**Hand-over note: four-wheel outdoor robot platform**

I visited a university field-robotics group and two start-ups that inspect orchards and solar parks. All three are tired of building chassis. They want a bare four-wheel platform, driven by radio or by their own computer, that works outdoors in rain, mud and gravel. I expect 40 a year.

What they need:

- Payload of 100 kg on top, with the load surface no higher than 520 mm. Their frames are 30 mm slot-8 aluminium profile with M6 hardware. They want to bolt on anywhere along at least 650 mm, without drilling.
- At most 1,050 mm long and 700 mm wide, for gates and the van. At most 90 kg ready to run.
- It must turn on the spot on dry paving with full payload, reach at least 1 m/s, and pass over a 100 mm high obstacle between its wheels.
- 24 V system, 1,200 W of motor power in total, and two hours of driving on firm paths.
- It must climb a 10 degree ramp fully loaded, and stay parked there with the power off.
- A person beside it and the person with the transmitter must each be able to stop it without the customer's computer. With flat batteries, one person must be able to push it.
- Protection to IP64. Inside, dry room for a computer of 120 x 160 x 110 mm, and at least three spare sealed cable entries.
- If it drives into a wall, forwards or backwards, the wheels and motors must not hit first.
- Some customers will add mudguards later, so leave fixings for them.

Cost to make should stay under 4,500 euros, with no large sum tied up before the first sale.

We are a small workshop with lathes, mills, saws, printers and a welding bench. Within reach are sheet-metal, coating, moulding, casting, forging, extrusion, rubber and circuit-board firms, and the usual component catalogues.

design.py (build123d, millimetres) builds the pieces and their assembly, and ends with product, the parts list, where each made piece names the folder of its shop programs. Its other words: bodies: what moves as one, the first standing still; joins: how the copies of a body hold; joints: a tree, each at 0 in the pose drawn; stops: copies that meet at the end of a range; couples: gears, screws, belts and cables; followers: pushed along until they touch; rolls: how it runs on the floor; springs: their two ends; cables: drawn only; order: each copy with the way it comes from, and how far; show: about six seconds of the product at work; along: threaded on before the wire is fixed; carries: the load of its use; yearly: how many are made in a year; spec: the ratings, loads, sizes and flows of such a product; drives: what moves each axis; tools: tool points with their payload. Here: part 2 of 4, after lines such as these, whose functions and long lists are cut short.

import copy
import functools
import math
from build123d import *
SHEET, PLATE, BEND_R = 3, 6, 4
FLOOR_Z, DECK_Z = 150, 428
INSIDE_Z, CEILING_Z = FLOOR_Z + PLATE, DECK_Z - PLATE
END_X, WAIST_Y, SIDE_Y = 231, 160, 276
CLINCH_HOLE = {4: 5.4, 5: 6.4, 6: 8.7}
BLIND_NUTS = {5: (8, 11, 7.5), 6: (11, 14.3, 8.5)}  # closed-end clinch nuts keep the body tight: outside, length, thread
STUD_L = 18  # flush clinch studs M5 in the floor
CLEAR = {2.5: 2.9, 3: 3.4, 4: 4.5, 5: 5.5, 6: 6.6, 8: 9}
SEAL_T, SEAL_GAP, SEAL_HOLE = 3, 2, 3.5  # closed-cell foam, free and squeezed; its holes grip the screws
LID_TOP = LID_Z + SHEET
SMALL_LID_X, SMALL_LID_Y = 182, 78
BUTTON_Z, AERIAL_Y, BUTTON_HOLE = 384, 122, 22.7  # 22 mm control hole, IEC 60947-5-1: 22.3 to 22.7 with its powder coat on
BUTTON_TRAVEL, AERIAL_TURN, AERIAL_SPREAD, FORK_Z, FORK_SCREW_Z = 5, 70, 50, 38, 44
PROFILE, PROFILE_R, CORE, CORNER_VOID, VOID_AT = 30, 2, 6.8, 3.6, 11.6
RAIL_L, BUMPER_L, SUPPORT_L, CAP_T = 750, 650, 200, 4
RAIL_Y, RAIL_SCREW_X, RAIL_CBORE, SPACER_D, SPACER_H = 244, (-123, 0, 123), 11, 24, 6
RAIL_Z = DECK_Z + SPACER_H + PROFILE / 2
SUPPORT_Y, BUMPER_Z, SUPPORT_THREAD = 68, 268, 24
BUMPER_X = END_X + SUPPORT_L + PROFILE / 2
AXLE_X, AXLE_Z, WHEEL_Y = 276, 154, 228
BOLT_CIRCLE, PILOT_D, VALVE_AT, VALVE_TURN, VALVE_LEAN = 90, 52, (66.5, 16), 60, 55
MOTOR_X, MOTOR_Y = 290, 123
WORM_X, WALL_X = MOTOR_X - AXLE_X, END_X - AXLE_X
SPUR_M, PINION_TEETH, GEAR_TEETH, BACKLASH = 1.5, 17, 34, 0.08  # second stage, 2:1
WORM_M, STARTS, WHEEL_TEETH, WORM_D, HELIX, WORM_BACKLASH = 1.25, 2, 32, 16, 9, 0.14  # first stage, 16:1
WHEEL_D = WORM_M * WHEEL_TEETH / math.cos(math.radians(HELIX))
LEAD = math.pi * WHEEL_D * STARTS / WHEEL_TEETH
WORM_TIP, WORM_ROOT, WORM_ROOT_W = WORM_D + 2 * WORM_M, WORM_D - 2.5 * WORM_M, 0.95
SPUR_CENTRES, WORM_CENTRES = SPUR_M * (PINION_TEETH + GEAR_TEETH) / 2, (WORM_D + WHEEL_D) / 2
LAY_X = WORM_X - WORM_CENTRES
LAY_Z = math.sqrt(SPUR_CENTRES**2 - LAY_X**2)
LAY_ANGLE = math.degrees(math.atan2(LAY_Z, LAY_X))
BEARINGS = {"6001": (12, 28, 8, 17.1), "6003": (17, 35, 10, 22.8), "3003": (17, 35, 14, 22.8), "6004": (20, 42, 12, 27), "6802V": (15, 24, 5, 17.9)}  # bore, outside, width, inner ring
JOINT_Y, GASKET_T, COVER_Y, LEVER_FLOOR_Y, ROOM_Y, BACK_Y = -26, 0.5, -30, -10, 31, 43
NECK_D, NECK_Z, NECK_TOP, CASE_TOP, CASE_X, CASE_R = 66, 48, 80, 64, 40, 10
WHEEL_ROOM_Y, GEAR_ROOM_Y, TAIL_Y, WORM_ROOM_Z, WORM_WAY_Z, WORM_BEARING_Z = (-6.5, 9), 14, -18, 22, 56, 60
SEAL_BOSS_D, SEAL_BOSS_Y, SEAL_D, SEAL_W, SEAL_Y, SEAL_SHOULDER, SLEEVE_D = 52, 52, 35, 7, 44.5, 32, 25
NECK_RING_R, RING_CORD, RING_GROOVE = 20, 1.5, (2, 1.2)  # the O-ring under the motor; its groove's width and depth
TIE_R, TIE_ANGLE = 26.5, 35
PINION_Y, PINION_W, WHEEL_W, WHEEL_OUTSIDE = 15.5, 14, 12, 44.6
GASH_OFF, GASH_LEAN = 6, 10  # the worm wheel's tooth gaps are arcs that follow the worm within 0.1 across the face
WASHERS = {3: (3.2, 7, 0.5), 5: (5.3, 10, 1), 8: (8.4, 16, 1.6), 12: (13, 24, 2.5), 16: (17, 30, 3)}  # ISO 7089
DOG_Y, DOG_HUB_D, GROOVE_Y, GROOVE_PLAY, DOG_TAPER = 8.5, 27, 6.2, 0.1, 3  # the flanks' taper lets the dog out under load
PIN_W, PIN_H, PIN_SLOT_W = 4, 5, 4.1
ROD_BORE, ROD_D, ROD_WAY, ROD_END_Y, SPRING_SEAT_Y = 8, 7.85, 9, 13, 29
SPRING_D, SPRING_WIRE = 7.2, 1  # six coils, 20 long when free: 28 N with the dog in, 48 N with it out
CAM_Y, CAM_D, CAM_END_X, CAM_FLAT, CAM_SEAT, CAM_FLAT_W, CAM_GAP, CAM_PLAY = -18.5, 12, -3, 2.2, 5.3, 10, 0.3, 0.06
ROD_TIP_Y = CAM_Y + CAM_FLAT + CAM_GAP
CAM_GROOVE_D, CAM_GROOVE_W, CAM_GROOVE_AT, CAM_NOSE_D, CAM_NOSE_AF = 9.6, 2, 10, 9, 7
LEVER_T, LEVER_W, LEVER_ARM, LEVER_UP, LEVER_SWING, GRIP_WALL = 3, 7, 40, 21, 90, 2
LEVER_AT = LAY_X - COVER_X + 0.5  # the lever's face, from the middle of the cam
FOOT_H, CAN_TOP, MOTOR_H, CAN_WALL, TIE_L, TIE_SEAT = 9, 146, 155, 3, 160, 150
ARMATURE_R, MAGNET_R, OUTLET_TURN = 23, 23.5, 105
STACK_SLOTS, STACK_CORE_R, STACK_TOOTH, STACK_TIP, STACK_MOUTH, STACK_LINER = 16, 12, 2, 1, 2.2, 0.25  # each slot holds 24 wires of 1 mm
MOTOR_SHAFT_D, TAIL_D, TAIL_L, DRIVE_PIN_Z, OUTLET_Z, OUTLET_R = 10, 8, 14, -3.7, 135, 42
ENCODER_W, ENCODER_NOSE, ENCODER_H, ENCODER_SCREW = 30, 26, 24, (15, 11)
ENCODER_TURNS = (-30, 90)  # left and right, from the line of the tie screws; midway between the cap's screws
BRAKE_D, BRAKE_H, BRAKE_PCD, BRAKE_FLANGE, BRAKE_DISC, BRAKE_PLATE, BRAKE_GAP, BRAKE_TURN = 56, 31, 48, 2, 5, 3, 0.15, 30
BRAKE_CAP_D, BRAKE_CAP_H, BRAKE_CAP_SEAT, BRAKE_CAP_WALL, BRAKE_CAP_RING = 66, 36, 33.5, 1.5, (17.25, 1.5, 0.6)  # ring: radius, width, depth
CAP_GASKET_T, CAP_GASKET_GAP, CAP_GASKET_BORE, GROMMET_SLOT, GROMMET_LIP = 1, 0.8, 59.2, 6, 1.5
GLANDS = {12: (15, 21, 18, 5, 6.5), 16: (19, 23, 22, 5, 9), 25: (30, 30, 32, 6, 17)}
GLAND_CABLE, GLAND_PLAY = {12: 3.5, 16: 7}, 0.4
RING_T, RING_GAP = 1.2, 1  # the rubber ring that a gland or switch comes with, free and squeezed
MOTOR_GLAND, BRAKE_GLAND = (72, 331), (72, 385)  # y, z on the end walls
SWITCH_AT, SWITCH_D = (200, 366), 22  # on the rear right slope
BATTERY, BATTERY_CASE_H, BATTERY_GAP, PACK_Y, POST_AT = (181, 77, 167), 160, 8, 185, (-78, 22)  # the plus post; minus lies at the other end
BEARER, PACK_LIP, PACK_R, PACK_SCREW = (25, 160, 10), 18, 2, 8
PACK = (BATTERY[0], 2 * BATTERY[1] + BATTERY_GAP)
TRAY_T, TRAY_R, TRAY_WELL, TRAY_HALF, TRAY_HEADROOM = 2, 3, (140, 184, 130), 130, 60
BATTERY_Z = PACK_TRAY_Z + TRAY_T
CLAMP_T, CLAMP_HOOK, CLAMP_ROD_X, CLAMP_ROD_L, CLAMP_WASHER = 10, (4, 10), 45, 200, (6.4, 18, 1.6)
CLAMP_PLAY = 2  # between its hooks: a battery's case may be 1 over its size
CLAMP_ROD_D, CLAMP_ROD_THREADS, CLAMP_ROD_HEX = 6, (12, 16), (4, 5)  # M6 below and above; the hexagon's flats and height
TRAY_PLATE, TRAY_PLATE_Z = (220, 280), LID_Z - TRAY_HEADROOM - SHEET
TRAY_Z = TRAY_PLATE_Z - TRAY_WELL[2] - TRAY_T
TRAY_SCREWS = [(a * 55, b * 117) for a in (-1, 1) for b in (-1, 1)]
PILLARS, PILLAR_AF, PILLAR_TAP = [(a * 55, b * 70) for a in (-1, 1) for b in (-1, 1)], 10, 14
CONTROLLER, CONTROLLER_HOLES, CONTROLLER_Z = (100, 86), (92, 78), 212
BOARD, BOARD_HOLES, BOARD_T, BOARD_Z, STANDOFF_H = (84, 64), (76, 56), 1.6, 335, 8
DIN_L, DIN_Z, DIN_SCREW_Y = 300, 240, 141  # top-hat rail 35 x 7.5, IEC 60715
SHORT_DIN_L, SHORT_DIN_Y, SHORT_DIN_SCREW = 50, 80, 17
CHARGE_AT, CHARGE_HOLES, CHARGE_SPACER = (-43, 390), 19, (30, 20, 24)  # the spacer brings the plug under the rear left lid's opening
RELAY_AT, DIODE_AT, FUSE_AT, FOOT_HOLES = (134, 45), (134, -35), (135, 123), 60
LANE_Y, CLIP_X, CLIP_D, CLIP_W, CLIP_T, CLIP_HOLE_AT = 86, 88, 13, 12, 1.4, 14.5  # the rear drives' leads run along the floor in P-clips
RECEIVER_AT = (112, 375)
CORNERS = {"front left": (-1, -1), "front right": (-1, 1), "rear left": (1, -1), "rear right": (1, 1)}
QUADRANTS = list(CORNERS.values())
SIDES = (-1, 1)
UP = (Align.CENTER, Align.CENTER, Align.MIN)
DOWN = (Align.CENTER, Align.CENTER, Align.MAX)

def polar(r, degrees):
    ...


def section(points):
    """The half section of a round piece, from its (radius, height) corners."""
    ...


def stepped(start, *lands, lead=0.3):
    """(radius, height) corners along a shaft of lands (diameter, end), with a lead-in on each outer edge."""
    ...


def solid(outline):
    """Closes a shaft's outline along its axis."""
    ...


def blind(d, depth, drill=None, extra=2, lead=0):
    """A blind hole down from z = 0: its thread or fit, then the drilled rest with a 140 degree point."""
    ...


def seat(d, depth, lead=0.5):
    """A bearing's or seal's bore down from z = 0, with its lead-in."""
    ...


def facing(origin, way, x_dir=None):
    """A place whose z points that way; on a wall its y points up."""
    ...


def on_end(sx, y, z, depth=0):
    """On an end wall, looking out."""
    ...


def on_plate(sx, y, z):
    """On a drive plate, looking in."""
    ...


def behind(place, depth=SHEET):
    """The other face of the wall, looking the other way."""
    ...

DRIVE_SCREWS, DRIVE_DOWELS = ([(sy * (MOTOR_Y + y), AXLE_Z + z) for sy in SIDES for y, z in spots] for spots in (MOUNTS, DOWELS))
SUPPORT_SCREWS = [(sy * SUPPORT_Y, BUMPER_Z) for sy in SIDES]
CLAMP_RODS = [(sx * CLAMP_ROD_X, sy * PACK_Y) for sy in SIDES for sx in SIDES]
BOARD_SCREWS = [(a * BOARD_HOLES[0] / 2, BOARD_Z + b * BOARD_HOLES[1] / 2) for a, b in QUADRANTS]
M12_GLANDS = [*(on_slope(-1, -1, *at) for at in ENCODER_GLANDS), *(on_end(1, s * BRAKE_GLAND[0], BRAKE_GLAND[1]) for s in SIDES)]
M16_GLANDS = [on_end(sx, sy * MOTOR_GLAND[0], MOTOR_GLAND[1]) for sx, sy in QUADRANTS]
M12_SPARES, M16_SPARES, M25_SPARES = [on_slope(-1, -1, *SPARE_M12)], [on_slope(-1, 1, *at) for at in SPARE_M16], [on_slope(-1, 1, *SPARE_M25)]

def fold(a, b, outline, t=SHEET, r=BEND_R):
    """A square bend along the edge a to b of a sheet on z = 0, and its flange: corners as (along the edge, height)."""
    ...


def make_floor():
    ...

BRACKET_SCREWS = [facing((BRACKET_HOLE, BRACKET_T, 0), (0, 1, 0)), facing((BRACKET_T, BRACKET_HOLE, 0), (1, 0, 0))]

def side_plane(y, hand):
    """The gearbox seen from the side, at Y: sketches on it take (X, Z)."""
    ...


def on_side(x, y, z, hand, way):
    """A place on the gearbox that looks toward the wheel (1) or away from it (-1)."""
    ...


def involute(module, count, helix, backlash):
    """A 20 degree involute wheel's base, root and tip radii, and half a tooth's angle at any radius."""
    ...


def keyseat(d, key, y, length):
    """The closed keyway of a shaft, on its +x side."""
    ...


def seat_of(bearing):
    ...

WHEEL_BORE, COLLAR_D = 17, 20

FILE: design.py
def make_worm_wheel():
    """A bronze rim, hobbed with a throat, so that its flanks bear on the worm along a line."""
    _, root, tip, half = involute(WORM_M, WHEEL_TEETH, HELIX, WORM_BACKLASH)
    pitch, hob_axis = 360 / WHEEL_TEETH, Axis((WORM_CENTRES + GASH_OFF, 0, 0), (0, 1, 0))
    flanks = [[polar(r, s * (pitch / 2 - half(r))) for r in (root, WHEEL_D / 2, tip + 0.5)] for s in SIDES]
    with BuildSketch() as gap:
        with BuildLine():
            for flank in flanks:
                ThreePointArc(*flank)
            for end in (0, -1):
                Line(flanks[0][end], flanks[1][end])
        make_face()
    with BuildPart() as gash:
        revolve(gap.sketch.rotate(hob_axis, -45), hob_axis, 90)
    with BuildPart() as wheel:
        with BuildSketch(Plane.XZ):
            with Locations((DOG_HUB_D / 2, 0)):
                Rectangle((WHEEL_OUTSIDE - DOG_HUB_D) / 2, WHEEL_W, align=(Align.MIN, Align.CENTER))
            with Locations((WORM_CENTRES, 0)):
                Circle(WORM_CENTRES - tip, mode=Mode.SUBTRACT)
        revolve(axis=Axis.Z)
        with PolarLocations(0, WHEEL_TEETH, pitch / 2):
            add(gash.part.rotate(Axis.X, -GASH_LEAN), mode=Mode.SUBTRACT)
    return wheel.part


def dog_section(play, height):
    """Across the dog, or its groove: it narrows from the hub's face to the groove's floor."""
    wide = (PIN_W + play) / 2
    narrow = wide - (DOG_Y - GROOVE_Y) * math.tan(math.radians(DOG_TAPER))
    half = [(narrow, GROOVE_Y), (wide, DOG_Y), (wide, GROOVE_Y + height)]
    with BuildSketch(Plane.YZ) as across:
        Polygon(*half, *[(-x, y) for x, y in half[::-1]], align=None)
    return across.sketch


def make_worm_wheel_hub():
    """Hardened steel, with the bronze rim fast on it, and two crossing grooves for the dog."""
    with BuildPart() as hub:
        revolve(solid([(9, WHEEL_ROOM_Y[0] + 0.1), (9, -WHEEL_W / 2), (DOG_HUB_D / 2, -WHEEL_W / 2), (DOG_HUB_D / 2, DOG_Y)]), Axis.Z)
        Hole(WHEEL_BORE / 2)
        for turn in (0, 90):
            extrude(dog_section(GROOVE_PLAY, PIN_H).rotate(Axis.Z, turn), DOG_HUB_D, both=True, mode=Mode.SUBTRACT)
    return hub.part


def make_clutch_pin():
    """The dog: hardened, with 11 mm2 of flank at each end."""
    with BuildPart() as pin:
        extrude(dog_section(0, PIN_H), DOG_HUB_D / 2, both=True)
        Cylinder(DOG_HUB_D / 2, 2 * ROD_END_Y, align=UP, mode=Mode.INTERSECT)
    return pin.part


WORM_L, WORM_NECK_D, WORM_COLLAR_D, WORM_COLLAR_Z, WORM_TOP, CIRCLIP_D, CIRCLIP_W = 23, 12.5, 21, 57, NECK_TOP - 1, 16.2, 1.1  # groove to DIN 471
CIRCLIP_Z, PILOT_Z, DRIVE_SLOT_Z = WORM_BEARING_Z + BEARINGS["3003"][2], 67, 74
WORM_OUTLINE = stepped(LAY_Z - WORM_L / 2, (WORM_TIP, LAY_Z + WORM_L / 2), (WORM_NECK_D, WORM_COLLAR_Z), (WORM_COLLAR_D, WORM_BEARING_Z), (seat_of("3003"), WORM_TOP))


def make_worm():
    """Hardened and ground, two starts, right-handed; its z is the gearbox's Z. It overhangs a double-row bearing; the motor's shaft drives it by a cross pin."""
    mouth = WORM_ROOT_W / 2 + (WORM_TIP / 2 + 0.2 - WORM_ROOT / 2) * math.tan(math.radians(20))
    gap = section([(WORM_ROOT / 2, -WORM_ROOT_W / 2), (WORM_TIP / 2 + 0.2, -mouth), (WORM_TIP / 2 + 0.2, mouth), (WORM_ROOT / 2, WORM_ROOT_W / 2)])
    with BuildPart() as turn:
        with BuildLine() as path:
            Helix(LEAD, LEAD, WORM_D / 2)
        sweep(gap, path.line, is_frenet=True)
    with BuildPart() as worm:
        revolve(solid(WORM_OUTLINE), Axis.Z)
        for start in range(STARTS):
            for k in range(-2, 2):
                with Locations(Location((0, 0, LAY_Z + k * LEAD), 360 * start / STARTS)):
                    add(turn.part, mode=Mode.SUBTRACT)
        revolve(section([(CIRCLIP_D / 2, CIRCLIP_Z), (10, CIRCLIP_Z), (10, CIRCLIP_Z + CIRCLIP_W), (CIRCLIP_D / 2, CIRCLIP_Z + CIRCLIP_W)]), Axis.Z, mode=Mode.SUBTRACT)
        with Locations((0, 0, WORM_TOP)):
            add(seat(MOTOR_SHAFT_D, WORM_TOP - PILOT_Z), mode=Mode.SUBTRACT)
        with Locations((0, 0, DRIVE_SLOT_Z)):
            Box(20, PIN_SLOT_W, 10, align=UP, mode=Mode.SUBTRACT)
    return worm.part


def make_clutch_rod():
    with BuildPart() as rod:
        revolve(solid(stepped(ROD_TIP_Y, (ROD_D, ROD_END_Y))), Axis.Z)
        extrude(dog_section(0, PIN_H), ROD_D, both=True, mode=Mode.SUBTRACT)
    return rod.part


def make_clutch_spring():
    with BuildPart() as spring:
        Cylinder(SPRING_D / 2, SPRING_SEAT_Y - ROD_END_Y, align=UP)
        Hole(SPRING_D / 2 - SPRING_WIRE)
    return spring.part


def make_release_cam():
    """Its deep flat looks along +x, at the clutch rod. A quarter turn takes the rod over a corner onto a seat, so that the spring holds the lever at either end."""
    with BuildPart() as cam:
        revolve(solid(stepped(LAY_X - CAM_END_X + 0.1, (CAM_D - CAM_PLAY, LEVER_AT), (CAM_NOSE_D, LEVER_AT + LEVER_T + 0.4))), Axis.Z)
        with Locations((0, 0, CAM_GROOVE_AT)):
            Cylinder(CAM_D, CAM_GROOVE_W, mode=Mode.SUBTRACT)
            Cylinder(CAM_GROOVE_D / 2, CAM_GROOVE_W)
        with BuildSketch():
            Circle(CAM_D)
            with Locations((CAM_FLAT, 0)):
                Rectangle(CAM_D, 2 * CAM_SEAT, align=(Align.MAX, Align.CENTER), mode=Mode.SUBTRACT)
        extrude(amount=CAM_FLAT_W / 2, both=True, mode=Mode.SUBTRACT)
        with Locations(*[(0, s * (CAM_NOSE_AF / 2 + 1), LEVER_AT) for s in SIDES]):
            Box(CAM_D, 2, 2 * LEVER_T, align=UP, mode=Mode.SUBTRACT)
    return cam.part


def make_release_lever():
    """x looks at the floor of its slot, y is up. The heel meets that floor at one end of the swing, the arm at the other."""
    heel = LEVER_FLOOR_Y - CAM_Y
    with BuildPart() as lever:
        with BuildSketch():
            Circle(heel - 0.5)
            Polygon((0, 0), (heel - 0.5, 0), (heel, heel - 3), (heel, heel - 1), (0, heel - 0.5), align=None)
            SlotCenterPoint((-(LEVER_ARM + LEVER_W / 2) / 2, LEVER_W / 2 - heel), (-LEVER_ARM, LEVER_W / 2 - heel), LEVER_W)
            SlotCenterPoint((-LEVER_ARM, (LEVER_UP - heel) / 2), (-LEVER_ARM, LEVER_W / 2 - heel), LEVER_W)
            add(cam_nose(), mode=Mode.SUBTRACT)
        extrude(amount=LEVER_T / 2, both=True)
    return lever.part


def cam_nose():
    with BuildSketch() as nose:
        Circle(CAM_NOSE_D / 2)
        Rectangle(CAM_D, CAM_NOSE_AF, mode=Mode.INTERSECT)
    return nose.sketch


def make_lever_grip():
    with BuildPart() as grip:
        for wall, mode in ((GRIP_WALL, Mode.ADD), (0, Mode.SUBTRACT)):
            with BuildSketch():
                with Locations((-LEVER_ARM, LEVER_UP - LEVER_W / 2)):
                    Circle(LEVER_W / 2 + wall)
                    Rectangle(LEVER_W + 2 * wall, LEVER_UP - LEVER_W / 2, align=(Align.CENTER, Align.MAX))
            extrude(amount=LEVER_T / 2 + wall, both=True, mode=mode)
            if mode is Mode.ADD:
                fillet([e for e in grip.edges() if e.center().Y > 1 and abs(e.center().Z) > 1], 0.9 * GRIP_WALL)
    return grip.part


# ---------------------------------------------------------------- motor, encoder and brake: bought units

BRAKE_SCREWS = [polar(BRAKE_PCD / 2, BRAKE_TURN + 120 * k) for k in range(3)]
ENCODER_CAP_SCREWS = [polar(BRAKE_PCD / 2, BRAKE_TURN - ENCODER_TURNS[1] + 120 * k) for k in range(3)]  # the same threads, seen from the encoder
ENCODER_SCREWS = [(ENCODER_SCREW[0], s * ENCODER_SCREW[1]) for s in SIDES]
ENCODER_TAPS = [tuple(Vector(spot).rotate(Axis.Z, turn))[:2] for turn in ENCODER_TURNS for spot in ENCODER_SCREWS]
MOTOR_BEARINGS, MOTOR_BEARING = (1, MOTOR_H - 14), (12, 28, 8)
TAIL_KEY, TAIL_KEY_Z, TAIL_KEY_L = (2, 1.2), MOTOR_H + 7, 8


def make_motor_foot():
    """Its spigot centres in the gear case and keeps the worm's bearing in, with 0.1 of play."""
    r, spigot, low = NECK_D / 2, BEARINGS["3003"][1] / 2 - 0.02, CIRCLIP_Z + 0.1 - NECK_TOP
    with BuildPart() as foot:
        revolve(section([(15, low), (spigot - 0.5, low), (spigot, low + 0.5), (spigot, 0), (r, 0), (r, FOOT_H), (r - CAN_WALL, FOOT_H), (r - CAN_WALL, FOOT_H + 2), (MOTOR_BEARING[1] / 2, FOOT_H + 2), (MOTOR_BEARING[1] / 2, 1), (11, 1), (11, -0.5), (15, -0.5)]), Axis.Z)
        with PolarLocations(TIE_R, 2):
            Hole(CLEAR[5] / 2)
    return foot.part


def make_motor_can():
    with BuildPart() as can:
        with Locations((0, 0, FOOT_H)):
            Cylinder(NECK_D / 2, CAN_TOP - FOOT_H, align=UP)
        Hole(NECK_D / 2 - CAN_WALL)
    return can.part


def make_motor_head():
    r = NECK_D / 2
    with BuildPart() as head:
        revolve(section([(r - CAN_WALL, CAN_TOP), (r + 1, CAN_TOP), (r + 1, MOTOR_H - 1), (r, MOTOR_H), (5, MOTOR_H), (5, MOTOR_H - 5), (11, MOTOR_H - 5), (11, MOTOR_H - 6), (MOTOR_BEARING[1] / 2, MOTOR_H - 6), (MOTOR_BEARING[1] / 2, MOTOR_H - 14), (r - CAN_WALL, MOTOR_H - 14)]), Axis.Z)
        with Locations((0, 0, MOTOR_H)):
            with PolarLocations(TIE_R, 2):
                CounterBoreHole(CLEAR[5] / 2, 4.6, MOTOR_H - TIE_SEAT)
            with Locations(*BRAKE_SCREWS):
                Hole(1.5, 9)
            with Locations(*ENCODER_TAPS):
                Hole(1.25, 9)
    return head.part


def make_motor_magnet():
    """A ferrite arc."""
    with BuildPart() as magnet:
        revolve(Rot(0, 0, 20) * section([(MAGNET_R, 32), (NECK_D / 2 - CAN_WALL, 32), (NECK_D / 2 - CAN_WALL, 104), (MAGNET_R, 104)]), Axis.Z, 140)
    return magnet.part


def make_motor_brush():
    """In its holder, under the head.."""
    with BuildPart() as brush:
        with Locations((0, 12.1, 127)):
            Box(8, 16, MOTOR_H - 14 - 127, align=(Align.CENTER, Align.MIN, Align.MIN))
    return brush.part


def make_motor_bearing():
    with BuildPart() as bearing:
        Cylinder(MOTOR_BEARING[1] / 2, MOTOR_BEARING[2], align=UP)
        Hole(MOTOR_BEARING[0] / 2 + 0.02)
    return bearing.part


def make_armature():
    """Shaft, wound stack and the pin that drives the worm. The insulated 0.5 mm laminations and the wires in their lined slots are drawn as one"""
    with BuildPart() as armature:
        revolve(solid(stepped(PILOT_Z - NECK_TOP + 1, (MOTOR_SHAFT_D - 0.03, 0), (MOTOR_BEARING[0], MOTOR_H - 6), (TAIL_D, MOTOR_H + TAIL_L))), Axis.Z)
        with BuildSketch(Plane.XY.offset(36)):
            Circle(ARMATURE_R)
            Circle(ARMATURE_R - STACK_TIP, mode=Mode.SUBTRACT)
            with PolarLocations(ARMATURE_R, STACK_SLOTS):
                Rectangle(4 * STACK_TIP, STACK_MOUTH, mode=Mode.SUBTRACT)
            Circle(ARMATURE_R - STACK_TIP - STACK_LINER)  # the coils' sides
            with PolarLocations(0, STACK_SLOTS, 180 / STACK_SLOTS):
                Rectangle(ARMATURE_R - STACK_TIP - STACK_LINER / 2, STACK_TOOTH + 2 * STACK_LINER, align=(Align.MIN, Align.CENTER), mode=Mode.SUBTRACT)
                Rectangle(ARMATURE_R - STACK_TIP / 2, STACK_TOOTH, align=(Align.MIN, Align.CENTER))
            Circle(STACK_CORE_R)
        extrude(amount=64)
        with Locations(facing((0, 0, DRIVE_PIN_Z), (1, 0, 0))):
            Cylinder(PIN_W / 2, 15)
        add(keyseat(TAIL_D, TAIL_KEY, TAIL_KEY_Z, TAIL_KEY_L), mode=Mode.SUBTRACT)
    return armature.part


def make_lower_winding():
    with BuildPart() as winding:
        revolve(section([(6, 36), (6, 20), (14, 18), (19, 23), (21, 36)]), Axis.Z)
    return winding.part


def make_upper_winding():
    """With the commutator."""
    with BuildPart() as winding:
        revolve(section([(6, 100), (21, 100), (19, 113), (14, 120), (12, 122), (12, 139), (6, 139)]), Axis.Z)
    return winding.part


def make_cable_boot():
    """The rubber elbow that leads the motor's cable down."""
    with BuildPart() as boot:
        with Locations(facing((NECK_D / 2, 0, OUTLET_Z), (1, 0, 0))):
            Cylinder(6.5, OUTLET_R - NECK_D / 2, align=UP)
        with Locations((OUTLET_R, 0, OUTLET_Z)):
            Sphere(7)
            Cone(5, 6, 16, align=DOWN)
        with Locations((OUTLET_R, 0, OUTLET_Z - 10)):
            Cylinder(GLAND_CABLE[16] / 2, 7, align=DOWN, mode=Mode.SUBTRACT)
    return boot.part


def make_encoder_housing():
    with BuildPart() as housing:
        with BuildSketch() as plan:
            Circle(ENCODER_W / 2)
            Rectangle(ENCODER_NOSE, ENCODER_W, align=(Align.MIN, Align.CENTER))
            fillet(plan.vertices().group_by(Axis.X)[-1], 2)
        extrude(amount=ENCODER_H)
        fillet(housing.edges().group_by(Axis.Z)[-1], 1)
        with Locations((0, 0, 2)):
            Cylinder(13.2, ENCODER_H - 4, align=UP, mode=Mode.SUBTRACT)
        Cylinder(TAIL_D / 2 + 3, 2, align=UP, mode=Mode.SUBTRACT)
        with Locations((11, 0, 5), (11, 0, 10.5)):  # the reader's fork, round the disc
            Box(6, 10, 3.5)
        with Locations(*[(x, y, ENCODER_H) for x, y in ENCODER_SCREWS]):
            CounterBoreHole(CLEAR[2.5] / 2, 2.5, ENCODER_H - ENCODER_SEAT)
        with Locations(facing((ENCODER_NOSE, 0, ENCODER_CABLE_Z), (1, 0, 0))):
            Cone(3.5, 2.6, ENCODER_BOOT, align=UP)
    return housing.part


ENCODER_SEAT, ENCODER_CABLE_Z, ENCODER_BOOT = 21.5, 14, 3  # the lead's boot is cut short for the cap's grommet


def make_encoder_disc():
    with BuildPart() as disc:
        revolve(section([(TAIL_D / 2, 3), (6, 3), (6, 7.5), (12.5, 7.5), (12.5, 8), (6, 8), (6, 13), (TAIL_D / 2, 13)]), Axis.Z)
    return disc.part


def make_brake_body():
    """Coil housing, sleeves and steel flange.."""
    low = BRAKE_FLANGE + BRAKE_DISC + BRAKE_PLATE + BRAKE_GAP
    with BuildPart() as body:
        Cylinder(BRAKE_D / 2, BRAKE_FLANGE, align=UP)
        with Locations((0, 0, low)):
            Cylinder(BRAKE_D / 2, BRAKE_H - low, align=UP)
        with Locations(*BRAKE_SCREWS):
            Cylinder(2.75, BRAKE_H, align=UP)
            Hole(1.6)
        Hole(7.5)
    return body.part


def make_brake_plate():
    with BuildPart() as plate:
        with BuildSketch(Plane.XY.offset(BRAKE_FLANGE + BRAKE_DISC)):
            Circle(BRAKE_D / 2 - 0.5)
            Circle(7.5, mode=Mode.SUBTRACT)
            with Locations(*BRAKE_SCREWS):
                Circle(2.95, mode=Mode.SUBTRACT)
        extrude(amount=BRAKE_PLATE)
    return plate.part


def make_brake_rotor():
    with BuildPart() as rotor:
        with Locations((0, 0, BRAKE_FLANGE)):
            Cylinder(20, BRAKE_DISC, align=UP)
            Cylinder(7, 10, align=UP)
        Hole(TAIL_D / 2)
        Box(TAIL_D / 2 + 1, 2, 40, align=(Align.MIN, Align.CENTER, Align.CENTER), mode=Mode.SUBTRACT)
    return rotor.part


BRAKE_CABLE_Z = 14


def lead_slot(width):
    """A slot on the +x side that runs from the cap's rim up round the brake's lead."""
    with BuildSketch(Plane.YZ.offset(BRAKE_D / 2)) as slot:
        with Locations((0, BRAKE_CABLE_Z)):
            Circle(width / 2)
            Rectangle(width, BRAKE_CABLE_Z - CAP_GASKET_GAP, align=(Align.CENTER, Align.MAX))
    return slot.sketch


def motor_cap(screws):
    """The screws clamp it on the brake, whose heat it takes, or on the spacers round an encoder; its rim squeezes the gasket."""
    r, inner, (ring_r, ring_w, ring_deep) = BRAKE_CAP_D / 2, BRAKE_CAP_D / 2 - BRAKE_CAP_WALL, BRAKE_CAP_RING
    with BuildPart() as cap:
        revolve(solid([(inner, BRAKE_H), (inner, CAP_GASKET_GAP), (r, CAP_GASKET_GAP), (r, BRAKE_CAP_H - 1), (r - 1, BRAKE_CAP_H)]), Axis.Z)
        with BuildSketch(Plane.XY.offset(BRAKE_CAP_H)):  # the ring in its top
            Circle(ring_r + ring_w / 2)
            Circle(ring_r - ring_w / 2, mode=Mode.SUBTRACT)
        extrude(amount=-ring_deep, mode=Mode.SUBTRACT)
        with Locations(*[(x, y, BRAKE_CAP_H) for x, y in screws]):
            CounterBoreHole(CLEAR[3] / 2, 3, BRAKE_CAP_H - BRAKE_CAP_SEAT, 6)
        extrude(lead_slot(GROMMET_SLOT), r, mode=Mode.SUBTRACT)  # the cap comes down over the lead and its grommet
    return cap.part


def make_brake_cap():
    return motor_cap(BRAKE_SCREWS)


def make_encoder_cap():
    return motor_cap(ENCODER_CAP_SCREWS)


def make_encoder_cap_spacer():
    """As high as a brake, so that both caps squeeze their gaskets alike."""
    return ring(CLEAR[3], 6, BRAKE_H)


def make_cap_gasket():
    """Drawn at its free thickness."""
    with BuildPart() as gasket:
        Cylinder(BRAKE_CAP_D / 2, CAP_GASKET_T, align=UP)
        Hole(CAP_GASKET_BORE / 2)
    return gasket.part


def make_grommet():
    """It grips the brake's or encoder's lead, stands on the gasket and fills the cap's slot."""
    r, inner = BRAKE_CAP_D / 2, BRAKE_CAP_D / 2 - BRAKE_CAP_WALL
    with BuildPart() as grommet:
        for width, start, end in ((GROMMET_SLOT + 2 * GROMMET_LIP, inner - GROMMET_LIP, inner), (GROMMET_SLOT, inner, r), (GROMMET_SLOT + 2 * GROMMET_LIP, r, r + GROMMET_LIP)):
            with BuildPart():
                extrude(lead_slot(width), r)
                add(ring(2 * start, 2 * end, BRAKE_H), mode=Mode.INTERSECT)
        with Locations(facing((r, 0, BRAKE_CABLE_Z), (1, 0, 0))):
            Hole(GLAND_CABLE[12] / 2)
    return grommet.part


# ---------------------------------------------------------------- tray, batteries and electrics

TRAY_WALL_Y = TRAY_WELL[1] / 2


def make_tray():
    """A hat section: the well's floor lies on z = 0."""
    top, outer = TRAY_WELL[2] + TRAY_T, TRAY_WALL_Y + TRAY_T
    half = [(outer, 0), (outer, top - TRAY_T), (TRAY_HALF, top - TRAY_T), (TRAY_HALF, top), (TRAY_WALL_Y, top), (TRAY_WALL_Y, TRAY_T)]
    with BuildPart() as tray:
        with BuildSketch(Plane.YZ) as hat:
            Polygon(*half, *[(-y, z) for y, z in half[::-1]], align=None)
            for corners, r in (((half[0], half[4]), TRAY_R + TRAY_T), ((half[1], half[5]), TRAY_R)):
                fillet([v for v in hat.vertices() if any(math.dist((abs(v.X), v.Y), p) < 0.01 for p in corners)], r)
        extrude(amount=TRAY_WELL[0] / 2, both=True)
        for spots, d in ((PILLARS, CLEAR[5]), (TRAY_SCREWS, CLINCH_HOLE[4])):
            with Locations(*spots):
                Hole(d / 2)
    return tray.part


TRAY_GRIPS, TRAY_GRIP = [(-90, 0), (90, 0)], (70, 18)  # hand holes, which also pass the user's cables


def make_tray_plate():
    with BuildPart() as plate:
        with BuildSketch():
            RectangleRounded(*TRAY_PLATE, 10)
            with Locations(*TRAY_SCREWS):
                Circle(CLEAR[4] / 2, mode=Mode.SUBTRACT)
            with Locations(*TRAY_GRIPS):
                SlotOverall(*TRAY_GRIP, rotation=90, mode=Mode.SUBTRACT)
        extrude(amount=SHEET)
    return plate.part


PILLAR_L = TRAY_Z - INSIDE_Z


def make_tray_pillar():
    with BuildPart() as pillar:
        with BuildSketch():
            RegularPolygon(PILLAR_AF / 2, 6, major_radius=False)
        extrude(amount=PILLAR_L)
        with Locations(Pos(0, 0, PILLAR_L), Rot(180, 0, 0)):
            add(blind(5, PILLAR_TAP), mode=Mode.SUBTRACT)
    return pillar.part


def make_battery():
    with BuildPart() as battery:
        with BuildSketch():
            RectangleRounded(*BATTERY[:2], 4)
        extrude(amount=BATTERY_CASE_H)
        with Locations(*[(s * POST_AT[0], POST_AT[1], BATTERY_CASE_H) for s in SIDES]):  # M5 terminals
            Cylinder(7, 3, align=UP)
            with Locations((0, 0, 3)):
                add(hexagon(8, BATTERY[2] - BATTERY_CASE_H - 3))
    return battery.part


PACK_TRAY_HOLES = [((s * x, 0), d) for x, d in ((CLAMP_ROD_X, CLEAR[6]), (CLAMP_ROD_X + PACK_SCREW, CLEAR[4])) for s in SIDES]
PACK_CORNERS = [(a * PACK[0] / 2, b * PACK[1] / 2) for a, b in ((1, 1), (-1, 1), (-1, -1), (1, -1))]


def make_battery_tray():
    """Screwed to the bearers: its four lips take the pack's sideways load, so that the clamp only holds it down."""
    with BuildPart() as tray:
        with BuildSketch():
            Rectangle(*PACK)
            for at, d in PACK_TRAY_HOLES:
                with Locations(at):
                    Circle(d / 2, mode=Mode.SUBTRACT)
        extrude(amount=TRAY_T)
        for a, b in zip(PACK_CORNERS, PACK_CORNERS[1:] + PACK_CORNERS[:1]):
            length, foot = math.dist(a, b), PACK_R + TRAY_T
            add(fold(a, b, [(0, foot), (length, foot), (length, PACK_LIP), (0, PACK_LIP)], TRAY_T, PACK_R))
    return tray.part

CLAMP_ROD_NECK = CLAMP_ROD_L - CLAMP_ROD_HEX[1]
CLAMP_ROD_OUTLINE = stepped(0, (CLAMP_ROD_D, CLAMP_ROD_NECK), (1.15 * CLAMP_ROD_HEX[0], CLAMP_ROD_L), lead=0.5)


def make_clamp_rod():
    """Plain between the batteries. A socket on its hexagon takes it out, so that the outer battery can slide inboard."""
    with BuildPart() as rod:
        revolve(solid(CLAMP_ROD_OUTLINE), Axis.Z)
        with BuildSketch(Plane.XY.offset(CLAMP_ROD_NECK)):
            Circle(CLAMP_ROD_D)
            RegularPolygon(CLAMP_ROD_HEX[0] / 2, 6, major_radius=False, mode=Mode.SUBTRACT)
        extrude(amount=CLAMP_ROD_HEX[1], mode=Mode.SUBTRACT)
    return rod.part


def make_battery_clamp():
    """Lies across a pack: its tongue parts the two batteries and its hooks take their ends and sides."""
    thick, deep = CLAMP_HOOK
    length, width = (size + CLAMP_PLAY for size in PACK)
    with BuildPart() as clamp:
        with BuildSketch() as plan:
            Rectangle(length + 2 * thick, 36)
            with GridLocations(2 * CLAMP_ROD_X, 0, 2, 1):
                Rectangle(26, width + 2 * thick)
            fillet(plan.vertices(), 3)
        extrude(amount=CLAMP_T)
        with GridLocations(length + thick, 0, 2, 1):
            Box(thick, 30, deep, align=DOWN)
        with GridLocations(2 * CLAMP_ROD_X, width + thick, 2, 2):
            Box(20, thick, deep, align=DOWN)
        Box(60, BATTERY_GAP - 0.6, deep, align=DOWN)
        with GridLocations(2 * CLAMP_ROD_X, 0, 2, 1):
            Hole(3.4)
    return clamp.part


def make_stop_board():
    with BuildPart() as board:
        with BuildSketch():
            Rectangle(*BOARD)
            with GridLocations(*BOARD_HOLES, 2, 2):
                Circle(1.6, mode=Mode.SUBTRACT)
        extrude(amount=BOARD_T)
    return board.part


CONTROLLER_BASE = 4


def make_controller_heat_sink():
    with BuildPart() as sink:
        Box(*CONTROLLER, CONTROLLER_BASE, align=UP)
        with GridLocations(*CONTROLLER_HOLES, 2, 2):
            Hole(CLEAR[3] / 2)
    return sink.part


def make_controller_board():
    with BuildPart() as board:
        with Locations((0, 0, CONTROLLER_BASE)):
            Box(CONTROLLER[0] - 16, CONTROLLER[1], 3, align=UP)
            with Locations((0, 35)):
                Box(82, 16, 20, align=UP)
            with Locations((0, 8)), GridLocations(19, 0, 4, 1):
                Cylinder(8, 26, align=UP)
            with Locations((0, -16)):
                Box(14, 14, 5, align=UP)
            with Locations((0, -37)):
                Box(60, 8, 12, align=UP)
    return board.part


def unit_foot(width):
    """The flange by which a power part is screwed to the floor."""
    with BuildPart() as foot:
        with BuildSketch():
            RectangleRounded(FOOT_HOLES + 14, width, 4)
            with GridLocations(FOOT_HOLES, 0, 2, 1):
                Circle(CLEAR[5] / 2, mode=Mode.SUBTRACT)
        extrude(amount=FOOT_T)
    return foot.part


FOOT_T, STUD_X, STUD_H, RELAY_H, DIODE_H, FUSE_H = 4, 13, 12, 52, 24, 18


def power_part(width, height, round_body=False):
    with BuildPart() as part:
        add(unit_foot(width))
        if round_body:
            Cylinder(22, height, align=UP)
        else:
            Box(44, width, height, align=UP)
        with Locations((-STUD_X, 0, height), (STUD_X, 0, height)):
            add(hexagon(10, 5))
            Cylinder(3, STUD_H, align=UP)
    return part.part


def make_relay():
    return power_part(30, RELAY_H, round_body=True)


def make_bypass_diode():
    return power_part(20, DIODE_H)


def make_fuse_holder():
    return power_part(22, FUSE_H)


def din_rail(length, screw):
    half = [(13.5, 0), (13.5, 6.5), (17.5, 6.5), (17.5, 7.5), (12.5, 7.5), (12.5, 1)]
    with BuildPart() as rail:
        with BuildSketch(Plane.YZ):
            Polygon(*half, *[(-y, z) for y, z in half[::-1]], align=None)
        extrude(amount=length / 2, both=True)
        with GridLocations(2 * screw, 0, 2, 1):
            Hole(CLEAR[5] / 2)
    return rail.part


def make_din_rail():
    return din_rail(DIN_L, DIN_SCREW_Y)


def make_short_din_rail():
    return din_rail(SHORT_DIN_L, SHORT_DIN_SCREW)


def rail_unit(width, height, depth):
    """A housing that clips over the DIN rail's lips."""
    with BuildPart() as unit:
        with Locations((0, 0, 4.5)):
            Box(width, height, depth, align=UP)
            Box(width, 29, 2, align=UP, mode=Mode.SUBTRACT)
        with Locations((0, 0, 7)):
            Box(width, 35, 1, mode=Mode.SUBTRACT)
        chamfer(unit.edges().filter_by(Axis.X).group_by(Axis.Z)[-1], 6)
    return unit.part


BLOCK, BLOCK_WAY, CONVERTER, FUSE_TERMINAL, CHARGE_PLUG = (52, 46, 44), 13, (17.5, 90, 54.5), (8.2, 80, 36), (37, 48, 16)
PRECHARGE, MOTOR_TERMINAL, MOTOR_PLUG, PLUG_NOSE, ENTRY_Z = (12.5, 56, 36), (20, 42, 36), (18, 14, 18), (13, 9, 8), 27
PLUG_SEAT = facing((0, MOTOR_TERMINAL[1] / 2, ENTRY_Z), (0, 1, 0), (1, 0, 0))


def make_terminal_block():
    """Four bridged ways of 16 mm2, with an entry at the top and the bottom of each."""
    with BuildPart() as block:
        add(rail_unit(*BLOCK))
        with Locations((0, 0, 4.5 + BLOCK[2])), GridLocations(BLOCK_WAY, 20, 4, 2):
            Hole(3.5, 6)
    return block.part


def make_converter():
    with BuildPart() as converter:
        add(rail_unit(*CONVERTER))
        with Locations((0, 0, 4.5 + CONVERTER[2])), GridLocations(6, 66, 2, 2):
            Hole(2, 4)
    return converter.part


def make_fuse_terminal():
    """With its blade fuse."""
    with BuildPart() as terminal:
        add(rail_unit(*FUSE_TERMINAL))
        with Locations((0, 0, 4.5 + FUSE_TERMINAL[2])):
            Box(5, 19, 11, align=UP)
            with GridLocations(0, 54, 1, 2):
                Hole(2.5, 5)
    return terminal.part


def make_precharge_resistor():
    with BuildPart() as resistor:
        add(rail_unit(*PRECHARGE))
        with Locations((0, 0, 4.5 + PRECHARGE[2])), GridLocations(0, 32, 1, 2):
            Hole(2, 4)
    return resistor.part


def plug_nose(play):
    """One corner is cut off, so that the plug goes in one way round only."""
    with BuildSketch() as nose:
        Rectangle(PLUG_NOSE[0] + play, PLUG_NOSE[1] + play)
        chamfer(nose.vertices().sort_by(Axis((0, 0, 0), (1, 1, 0)))[-1], 3)
    return nose.sketch


def make_motor_terminal():
    """The motor's plug goes in at the top and the controller's lead at the bottom; the breaker in front lies between them."""
    with BuildPart() as terminal:
        add(rail_unit(*MOTOR_TERMINAL))
        extrude(PLUG_SEAT * plug_nose(0.2), -PLUG_NOSE[2], mode=Mode.SUBTRACT)
    return terminal.part


def make_motor_plug():
    """Its spring clamps take the motor's lead once that is through its gland."""
    with BuildPart() as plug:
        Box(*MOTOR_PLUG, align=UP)
        extrude(plug_nose(0), -PLUG_NOSE[2])
        with Locations((0, 0, MOTOR_PLUG[2])):
            Hole(GLAND_CABLE[16] / 2, 6)
    return plug.part


def make_motor_breaker():
    with BuildPart() as breaker:
        with BuildSketch(Plane.XY.offset(4.5 + MOTOR_TERMINAL[2])):
            RectangleRounded(6, 20, 1)
        extrude(amount=18)
    return breaker.part


def make_charging_plug():
    """Its mouth looks along +y: two poles, and between them the pilot contact that the charger's half joins to minus."""
    with BuildPart() as plug:
        Box(*CHARGE_PLUG, align=UP)
        with Locations((0, CHARGE_PLUG[1] / 2, CHARGE_PLUG[2] / 2)):
            with GridLocations(22, 0, 2, 1):
                Box(11, 28, 11, mode=Mode.SUBTRACT)
            Cylinder(2.5, 28, rotation=(90, 0, 0), mode=Mode.SUBTRACT)
        with GridLocations(CHARGE_HOLES, 0, 2, 1):
            Hole(CLEAR[3] / 2)
    return plug.part


def make_charging_spacer():
    with BuildPart() as spacer:
        Box(*CHARGE_SPACER, align=UP)
        with GridLocations(CHARGE_HOLES, 0, 2, 1):
            Hole(CLEAR[3] / 2)
    return spacer.part


def make_breather():
    """A PTFE membrane under its hood lets gas out and keeps water out."""
    with BuildPart() as breather:
        with Locations((0, 0, RING_GAP)):
            add(hexagon(17, 3))
            Cylinder(8, 7, align=UP)
        with Locations((0, 0, RING_GAP)):
            Cylinder(12 / 2, RING_GAP + SHEET + GLANDS[12][3], align=DOWN)
        with Locations((0, 0, 6)):
            Cylinder(3.5, 20, align=DOWN, mode=Mode.SUBTRACT)
            with PolarLocations(0, 2, angular_range=180):
                Box(20, 4, 1.5, align=DOWN, mode=Mode.SUBTRACT)
    return breather.part


def make_receiver():
    with BuildPart() as receiver:
        with BuildSketch():
            RectangleRounded(47, 26, 3)
        extrude(amount=15)
    return receiver.part


SWITCH_DEEP, BAYONET_R, BAYONET_H = 38, 8, 3


def make_main_switch():
    with BuildPart() as switch:
        revolve(section([(0, -SWITCH_DEEP), (22, -SWITCH_DEEP), (22, -SHEET - RING_GAP), (SWITCH_D / 2, -SHEET - RING_GAP), (SWITCH_D / 2, 14), (6, 14), (6, 2), (0, 2)]), Axis.Z)
        with Locations((0, -STUD_X, -SWITCH_DEEP), (0, STUD_X, -SWITCH_DEEP)):
            Cylinder(4, STUD_H, align=DOWN)
        with Locations((0, 0, 2)):  # the bayonet lets the knob out only when the switch is off
            Cylinder(BAYONET_R + 0.2, BAYONET_H + 0.2, align=UP, mode=Mode.SUBTRACT)
            Box(BAYONET_H + 0.4, BAYONET_R + 0.2, 12, align=(Align.CENTER, Align.MIN, Align.MIN), mode=Mode.SUBTRACT)
    return switch.part


def make_main_switch_knob():
    with BuildPart() as knob:
        revolve(solid([(5.95, 2), (5.95, 14.2), (11, 14.2), (11, 19)]), Axis.Z)
        with BuildSketch(Plane.XY.offset(19)):
            SlotOverall(40, 8)
        extrude(amount=13)
        with Locations((0, 0, 2)):
            Box(BAYONET_R - 0.2, BAYONET_H, BAYONET_H, align=(Align.MIN, Align.CENTER, Align.MIN))
    return knob.part


# ---------------------------------------------------------------- stop buttons and aerial

def make_stop_button_body():
    with BuildPart() as body:
        revolve(section([(0, -13), (11, -13), (11, RING_GAP), (13.5, RING_GAP), (13.5, 5), (12.5, 6), (12.5, 17), (9.1, 17), (9.1, 9), (0, 9)]), Axis.Z)
        with Locations((0, 0, 7)), PolarLocations(13, 16):
            Cylinder(1, 10, align=UP, mode=Mode.SUBTRACT)
    return body.part


def make_stop_button_head():
    with BuildPart() as head:
        with BuildSketch(Plane.XZ):
            with BuildLine():
                Polyline((0, 41), (0, 15), (9, 15), (9, 23), (13, 23), (13, 19), (14.5, 19), (15.5, 31), (20, 33), (20, 37))
                ThreePointArc((20, 37), (11, 39.8), (0, 41))
            make_face()
        revolve(axis=Axis.Z)
        with BuildSketch(Plane.XY.offset(39.6)):  # the arrows that show how it is released
            for a in (0, 120, 240):
                SlotArc(CenterArc((0, 0), 9, a, 75), 1.4)
        extrude(amount=2, mode=Mode.SUBTRACT)
    return head.part


def make_stop_button_nut():
    with BuildPart() as nut:
        Cylinder(14.5, 6, align=UP)
        with PolarLocations(14.5, 12):
            Cylinder(1.4, 6, align=UP, mode=Mode.SUBTRACT)
        Hole(11)
    return nut.part


def make_stop_button_contacts():
    with BuildPart() as contacts:
        with Locations((0, 0, -13)):
            Box(29.5, 29.5, 6, align=DOWN)
        with Locations((0, 0, -19)), GridLocations(0, 10, 1, 2):
            Box(38, 9.7, 28, align=DOWN)
    return contacts.part


FORK_ARM, FORK_BORE, FORK_FOOT_D, FORK_BOSS, AERIAL_D = 22, 3.6, 7.4, (7, 8), 3.4
FORK_SCREW = facing((0, FORK_BOSS[1] / 2, FORK_SCREW_Z), (0, 1, 0))
FORK_SOCKETS = [Pos(0, 0, FORK_Z) * Rot(0, s * AERIAL_SPREAD, 0) * Pos(0, 0, FORK_ARM) for s in SIDES]


def make_aerial_fork():
    """Its stem is gripped in the gland; the two leads run up it and out along the arms."""
    stem, gland_top = GLANDS[16][4], GLANDS[16][1]
    with BuildPart() as fork:
        revolve(solid([(FORK_FOOT_D / 2 - 0.3, 6), (FORK_FOOT_D / 2, 6.5), (FORK_FOOT_D / 2, gland_top), (stem / 2, gland_top + 1.5), (stem / 2, FORK_Z)]), Axis.Z)
        with Locations(*FORK_SOCKETS):
            Cone(stem / 2 - 0.3, 3.2, FORK_ARM, align=DOWN)
        with BuildSketch(Plane.XZ):  # web
            Polygon((0, FORK_Z - 10), (15, FORK_Z + 10), (-15, FORK_Z + 10), align=None)
        extrude(amount=2.5, both=True)
        with Locations(FORK_SCREW):
            Cylinder(FORK_BOSS[0] / 2, FORK_BOSS[1], align=DOWN)
            Hole(1.1)
        Cylinder(2, FORK_Z + 2, align=UP, mode=Mode.SUBTRACT)
        with Locations(*FORK_SOCKETS):
            Cylinder(FORK_BORE / 2, FORK_ARM, align=DOWN, mode=Mode.SUBTRACT)
    return fork.part


def make_aerial():
    with BuildPart() as aerial:
        revolve(solid([(AERIAL_D / 2, -8), (AERIAL_D / 2, 0), (2.4, 0), (2.4, 10), (1.1, 13), (1.1, 53)]), Axis.Z)
    return aerial.part


# ---------------------------------------------------------------- standard parts

def hexagon(across, height):
    with BuildPart() as prism:
        with BuildSketch():
            RegularPolygon(across / 2, 6, major_radius=False)
        extrude(amount=height)
    return prism.part


@functools.cache
def make_cap_screw(d, length):
    """ISO 4762."""
    head, key = {2.5: (4.5, 2), 3: (5.5, 2.5), 4: (7, 3), 5: (8.5, 4), 6: (10, 5), 8: (13, 6)}[d]
    with BuildPart() as screw:
        revolve(solid([(0.4 * d, -length), (d / 2, 0.1 * d - length), (d / 2, 0), (head / 2, 0), (head / 2, 0.9 * d), (head / 2 - 0.1 * d, d)]), Axis.Z)
        with Locations((0, 0, 0.45 * d)):
            add(hexagon(key, d), mode=Mode.SUBTRACT)
    return screw.part


@functools.cache
def make_button_screw(d, length):
    """ISO 7380."""
    head, high, key = {4: (7.6, 2.2, 2.5), 5: (9.5, 2.75, 3), 6: (10.5, 3.3, 4)}[d]
    with BuildPart() as screw:
        with BuildSketch(Plane.XZ):
            with BuildLine():
                Polyline((0.22 * head, high), (0, high), (0, -length), (0.4 * d, -length), (d / 2, 0.1 * d - length), (d / 2, 0), (head / 2, 0), (head / 2, 0.15 * high))
                ThreePointArc((head / 2, 0.15 * high), (0.38 * head, 0.68 * high), (0.22 * head, high))
            make_face()
        revolve(axis=Axis.Z)
        with Locations((0, 0, 0.4 * high)):
            add(hexagon(key, d), mode=Mode.SUBTRACT)
    return screw.part


def ring(bore, outside, height):
    with BuildPart() as part:
        Cylinder(outside / 2, height, align=UP)
        Hole(bore / 2)
    return part.part


@functools.cache
def make_washer(d):
    return ring(*WASHERS[d])


def make_clamp_washer():
    return ring(*CLAMP_WASHER)


def make_lock_nut(d):
    """ISO 7040."""
    across, body, high = {5: (8, 4.7, 6.2), 12: (18, 10.8, 14.4)}[d]
    with BuildPart() as nut:
        add(hexagon(across, body))
        with Locations((0, 0, body)):
            Cone(0.47 * across, 0.4 * across, high - body, align=UP)
        Hole(d / 2)
    return nut.part


def make_wing_nut():
    """DIN 315, M6."""
    with BuildPart() as nut:
        Cone(6, 4.8, 7.8, align=UP)
        with BuildSketch(Plane.XZ):
            Polygon((5, 2.8), (15, 13.8), (10.2, 15.6), (4, 7.8), align=None)
            mirror(about=Plane.YZ)
        extrude(amount=1.2, both=True)
        Hole(3)
    return nut.part


def make_clinch_nut(d):
    """Its knurled ring sinks into the sheet and squeezes the metal round the shank; drawn as a tight, knurled shank"""
    outside, high, deep = BLIND_NUTS.get(d, (7.9, 2, 2))
    with BuildPart() as nut:
        Cylinder(outside / 2, high, align=UP)
        with BuildSketch():
            Circle(CLINCH_HOLE[d] / 2 + 0.04)
            with PolarLocations(CLINCH_HOLE[d] / 2, 12):
                RegularPolygon(0.25, 4)
        extrude(amount=-0.9)
        with Locations((0, 0, deep)):
            Cylinder(d / 2, deep + 1, align=DOWN, mode=Mode.SUBTRACT)
    return nut.part


def make_floor_stud():
    with BuildPart() as stud:
        revolve(solid([(2.5, 0), (2.5, STUD_L - 0.6), (1.9, STUD_L)]), Axis.Z)
    return stud.part


def make_standoff():
    with BuildPart() as standoff:
        add(hexagon(5.5, STANDOFF_H))
        Cylinder(1.5, 6, align=DOWN)
        with Locations((0, 0, STANDOFF_H)):
            Hole(1.5, 6)
    return standoff.part


@functools.cache
def make_pin(d, length):
    with BuildPart() as pin:
        revolve(solid(stepped(0, (d, length), lead=0.1 * d)), Axis.Z)
    return pin.part


def make_tapping_screw():
    """ISO 7049, ST2.9 x 6.5."""
    with BuildPart() as screw:
        revolve(solid([(0.3, -6.5), (1.45, -4.2), (1.45, 0), (2.75, 0), (2.75, 1.4), (1.8, 2.4)]), Axis.Z)
        with Locations((0, 0, 1.1)), PolarLocations(0, 2, angular_range=180):
            Box(2.8, 0.7, 2, align=UP, mode=Mode.SUBTRACT)
    return screw.part


def make_p_clip():
    """Drawn shut: the leads run along y, the stud stands at +x."""
    r, legs = CLIP_D / 2 + CLIP_T, 2 * CLIP_T
    with BuildPart() as clip:
        with BuildSketch(Plane.XZ):
            Rectangle(CLIP_HOLE_AT + CLIP_W / 2, legs, align=Align.MIN)
            with Locations((0, r)):
                Circle(r)
                Circle(CLIP_D / 2, mode=Mode.SUBTRACT)
        extrude(amount=CLIP_W / 2, both=True)
        fillet(clip.edges().filter_by(Axis.Z).group_by(Axis.X)[-1], 0.4 * CLIP_W)
        with Locations((CLIP_HOLE_AT, 0)):
            Hole(WASHERS[5][0] / 2)
    return clip.part


@functools.cache
def make_key(width, length):
    """DIN 6885 A."""
    with BuildPart() as key:
        with BuildSketch():
            SlotOverall(length, width)
        extrude(amount=width)
    return key.part


@functools.cache
def make_inner_ring(name):
    bore, _, width, split = BEARINGS[name]
    with BuildPart() as inner:
        revolve(section([(bore / 2 + 0.3, 0), (split / 2, 0), (split / 2, width), (bore / 2 + 0.3, width), (bore / 2, width - 0.3), (bore / 2, 0.3)]), Axis.Z)
    return inner.part


@functools.cache
def make_outer_ring(name):
    """With the balls and both seals."""
    _, outside, width, split = BEARINGS[name]
    r, seal = split / 2 + 0.05, outside / 2 - 0.3 * (outside - split) / 2
    with BuildPart() as outer:
        revolve(section([(r, 0.3), (seal, 0.3), (seal, 0), (outside / 2 - 0.3, 0), (outside / 2, 0.3), (outside / 2, width - 0.3), (outside / 2 - 0.3, width), (seal, width), (seal, width - 0.3), (r, width - 0.3)]), Axis.Z)
    return outer.part


def make_shaft_seal():
    """25 x 35 x 7 with a dust lip; the air side lies on z = 0."""
    r, big = SLEEVE_D / 2, SEAL_D / 2
    with BuildPart() as seal:
        revolve(section([(big - 0.5, 0), (big, 0.7), (big, 6.3), (big - 0.5, SEAL_W), (big - 1.5, SEAL_W), (big - 1.5, 2), (r + 2.1, 2), (r + 2.1, 4), (r + 2.8, 4.6), (r + 2.1, 6.6), (r + 1.6, 6.6), (r, 5), (r + 1.4, 2), (r, 0.7), (r, 0.3), (r + 1.5, 0)]), Axis.Z)
    return seal.part


def make_o_ring(radius):
    with BuildPart() as o_ring:
        Torus(radius, RING_CORD / 2)
    return o_ring.part


def make_circlip():
    with BuildPart() as clip:
        with BuildSketch():
            with Locations((0, 0.45)):
                Circle(CIRCLIP_D / 2 + 1.85)
            with Locations((0, -9.3)):
                RectangleRounded(10, 4.4, 1)
            Circle(CIRCLIP_D / 2, mode=Mode.SUBTRACT)
            Rectangle(3.3, 15, align=(Align.CENTER, Align.MAX), mode=Mode.SUBTRACT)
            with Locations((-3.35, -9.7), (3.35, -9.7)):
                Circle(0.85, mode=Mode.SUBTRACT)
        extrude(amount=1)
    return clip.part


@functools.cache
def make_gland(size, plugged=False):
    across, high, _, nut, bore = GLANDS[size]
    with BuildPart() as gland:
        with Locations((0, 0, RING_GAP)):
            add(hexagon(across, 0.22 * high - RING_GAP))
        with Locations((0, 0, 0.3 * high)):
            add(hexagon(across, 0.36 * high))
        with BuildSketch(Plane.XZ):
            with BuildLine():
                Polyline((bore / 2 + 1, high), (0, high), (0, -SHEET - nut), (size / 2, -SHEET - nut), (size / 2, 0.4 * high), (0.48 * across, 0.4 * high), (0.48 * across, 0.72 * high))
                RadiusArc((0.48 * across, 0.72 * high), (bore / 2 + 1, high), -0.42 * across)
            make_face()
        revolve(axis=Axis.Z)
        with Locations((0, 0, high)):
            Hole(bore / 2, 1.5 if plugged else None)
    return gland.part


def make_sealing_ring(bore, outside):
    with BuildPart() as seal:
        with Locations((0, 0, RING_GAP / 2)):
            Cylinder(outside / 2, RING_T)
        Hole(bore / 2)
    return seal.part


def make_gland_ring(size):
    return make_sealing_ring(size, GLANDS[size][0])


def make_gland_seal(size):
    """The rubber sleeve that the gland's cap closes on its cable."""
    _, high, _, _, bore = GLANDS[size]
    with BuildPart() as sleeve:
        with Locations((0, 0, high)):
            Cylinder(bore / 2, high / 2, align=DOWN)
            Hole(GLAND_CABLE[size] / 2)
    return sleeve.part


@functools.cache
def make_locknut(size, across=None, thick=None):
    with BuildPart() as nut:
        add(hexagon(across or GLANDS[size][2], thick or GLANDS[size][3]))
        Hole(size / 2)
    return nut.part


# ---------------------------------------------------------------- where the copies stand

class Drive:
    """The places in one of the four wheel drives."""

    def __init__(self, number, name, teeth_on):
        self.number, self.name = number, name
        self.sx, self.sy = CORNERS[name]
        self.hand = hand = self.sx * self.sy
        self.case = Location((self.sx * AXLE_X, self.sy * MOTOR_Y, AXLE_Z), 90 - 90 * self.sx)
        self.output = self.shaft(0, 0, LAY_ANGLE + teeth_on * 360 / GEAR_TEETH)
        self.rim = self.output * Pos(0, 0, WHEEL_Y - MOTOR_Y)
        self.lay = self.shaft(LAY_X, LAY_Z, LAY_ANGLE)
        self.worm = self.case * Location((WORM_X, 0, 0), WORM_TURN)
        self.armature = self.worm * Pos(0, 0, NECK_TOP)
        self.motor = self.case * Location((WORM_X, 0, NECK_TOP), hand * TIE_ANGLE)
        self.boot = self.case * Location((WORM_X, 0, NECK_TOP), -hand * OUTLET_TURN)
        self.top = self.motor * Pos(0, 0, MOTOR_H)
        self.encoder = self.top * Rot(0, 0, ENCODER_TURNS[self.sy > 0])
        self.brake = self.top * Rot(0, 0, -hand * 120)
        self.cam = self.case * facing((LAY_X, hand * CAM_Y, LAY_Z), (-1, 0, 0), (0, hand, 0))
        self.lever = self.case * facing((LAY_X - LEVER_AT - LEVER_T / 2, hand * CAM_Y, LAY_Z), (hand, 0, 0), (0, hand, 0))
        self.gasket = self.case * Location(side_plane(JOINT_Y - GASKET_T / 2, hand))

    def shaft(self, x, z, turn):
        across, up = polar(1, turn)
        return self.case * facing((x, 0, z), (0, self.hand, 0), (across, 0, up))

    def inboard(self, spots, y):
        return [self.case * on_side(x, y, z, self.hand, -1) for x, z in spots]

    def __call__(self, piece, each=1):
        """The names of this drive's copies of a piece."""
        found = [f"{piece}-{self.number * each + k + 1}" for k in range(each)]
        return found if each > 1 else found[0]


def on_key(d, key, y):
    return facing((d / 2 - key[1], 0, y), (1, 0, 0), (0, 0, 1))


def lifted(places, z):
    return [place * Pos(0, 0, z) for place in places]


def upright(spots, z, way=1):
    return [facing((x, y, z), (0, 0, way)) for x, y in spots]


MESH_TOOTH = math.remainder(LAY_ANGLE, 360 / WHEEL_TEETH)  # the wheel's tooth that stands in the worm
WORM_TURN = 180 - 360 * polar(WHEEL_D / 2, MESH_TOOTH)[1] / LEAD
DRIVES = [Drive(number, name, teeth_on) for number, (name, teeth_on) in enumerate(zip(CORNERS, (8, -2, -8, -4)))]
FRONT, REAR = DRIVES[:2], DRIVES[2:]
RIGHT_HAND, LEFT_HAND = ([drive for drive in DRIVES if drive.hand == hand] for hand in (1, -1))
WHEEL_BOLTS = [drive.output * Pos(*polar(BOLT_CIRCLE / 2, 120 * k)) for drive in DRIVES for k in range(3)]

SMALL_LIDS = [(sx * SMALL_LID_X, sy * SMALL_LID_Y) for sx, sy in QUADRANTS]
AERIAL_LID = SMALL_LIDS[1]
AERIAL_GLAND = Pos(AERIAL_LID[0], AERIAL_Y, LID_TOP)
FORK = AERIAL_GLAND * Rot(0, 0, AERIAL_TURN)
SEAL_Z = DECK_Z - (SEAL_T - SEAL_GAP) / 2
RAILS = [Pos(0, sy * RAIL_Y, RAIL_Z) for sy in SIDES]
BUMPERS = [Location((sx * BUMPER_X, 0, BUMPER_Z), 90) for sx in SIDES]
SUPPORTS = [Location((sx * END_X, sy * SUPPORT_Y, BUMPER_Z), 90 - 90 * sx) for sx, sy in QUADRANTS]
CAPS = [bar * facing((s * length / 2, 0, 0), (s, 0, 0)) for bars, length in ((RAILS, RAIL_L), (BUMPERS, BUMPER_L)) for bar in bars for s in SIDES]
BRACKETS = [facing((sx * (END_X + SUPPORT_L), sy * (SUPPORT_Y - PROFILE / 2), BUMPER_Z), (0, 0, sx * sy), (-sx, 0, 0)) for sx, sy in QUADRANTS]
BRACKET_BOLTS = [bracket * place for bracket in BRACKETS for place in BRACKET_SCREWS]

BATTERY_Y = (BATTERY[1] + BATTERY_GAP) / 2
BATTERIES = [Location((0, sy * (PACK_Y + s * BATTERY_Y), BATTERY_Z), 90 - 90 * s * sy) for sy in SIDES for s in (1, -1)]
BEARERS = [Location((x, y, INSIDE_Z), 180 * (x < 0)) for x, y in CLAMP_RODS]
CLIPS = [Location((sx * CLIP_X, sy * LANE_Y, INSIDE_Z), -90 * sy) for sx, sy in QUADRANTS]
TERMINALS = [on_plate(sx, sy * MOTOR_GLAND[0], DIN_Z) for sx, sy in QUADRANTS]
CHARGER = on_plate(1, *CHARGE_AT) * Pos(0, 0, CHARGE_SPACER[2])
STOP_BOARD, MOTOR_CONTROLLER = on_plate(-1, 0, BOARD_Z) * Pos(0, 0, WASHERS[3][2] + STANDOFF_H), on_plate(-1, 0, CONTROLLER_Z)
STANDOFFS = [on_plate(-1, *at) * Pos(0, 0, WASHERS[3][2]) for at in BOARD_SCREWS]
DRIVE_BOLTS, SUPPORT_BOLTS = ([on_plate(sx, *at) for sx in SIDES for at in spots] for spots in (DRIVE_SCREWS, SUPPORT_SCREWS))
RECEIVER = behind(on_end(-1, *RECEIVER_AT))
GLAND_PLACES = {12: M12_GLANDS + M12_SPARES, 16: M16_GLANDS + [AERIAL_GLAND] + M16_SPARES, 25: M25_SPARES}


def at_each(places, piece):
    return [place * piece for place in places]


if __name__ == "__main__":
    assembly = Compound(children=[
        Pos(0, 0, FLOOR_Z) * make_floor(),  # Floor-1
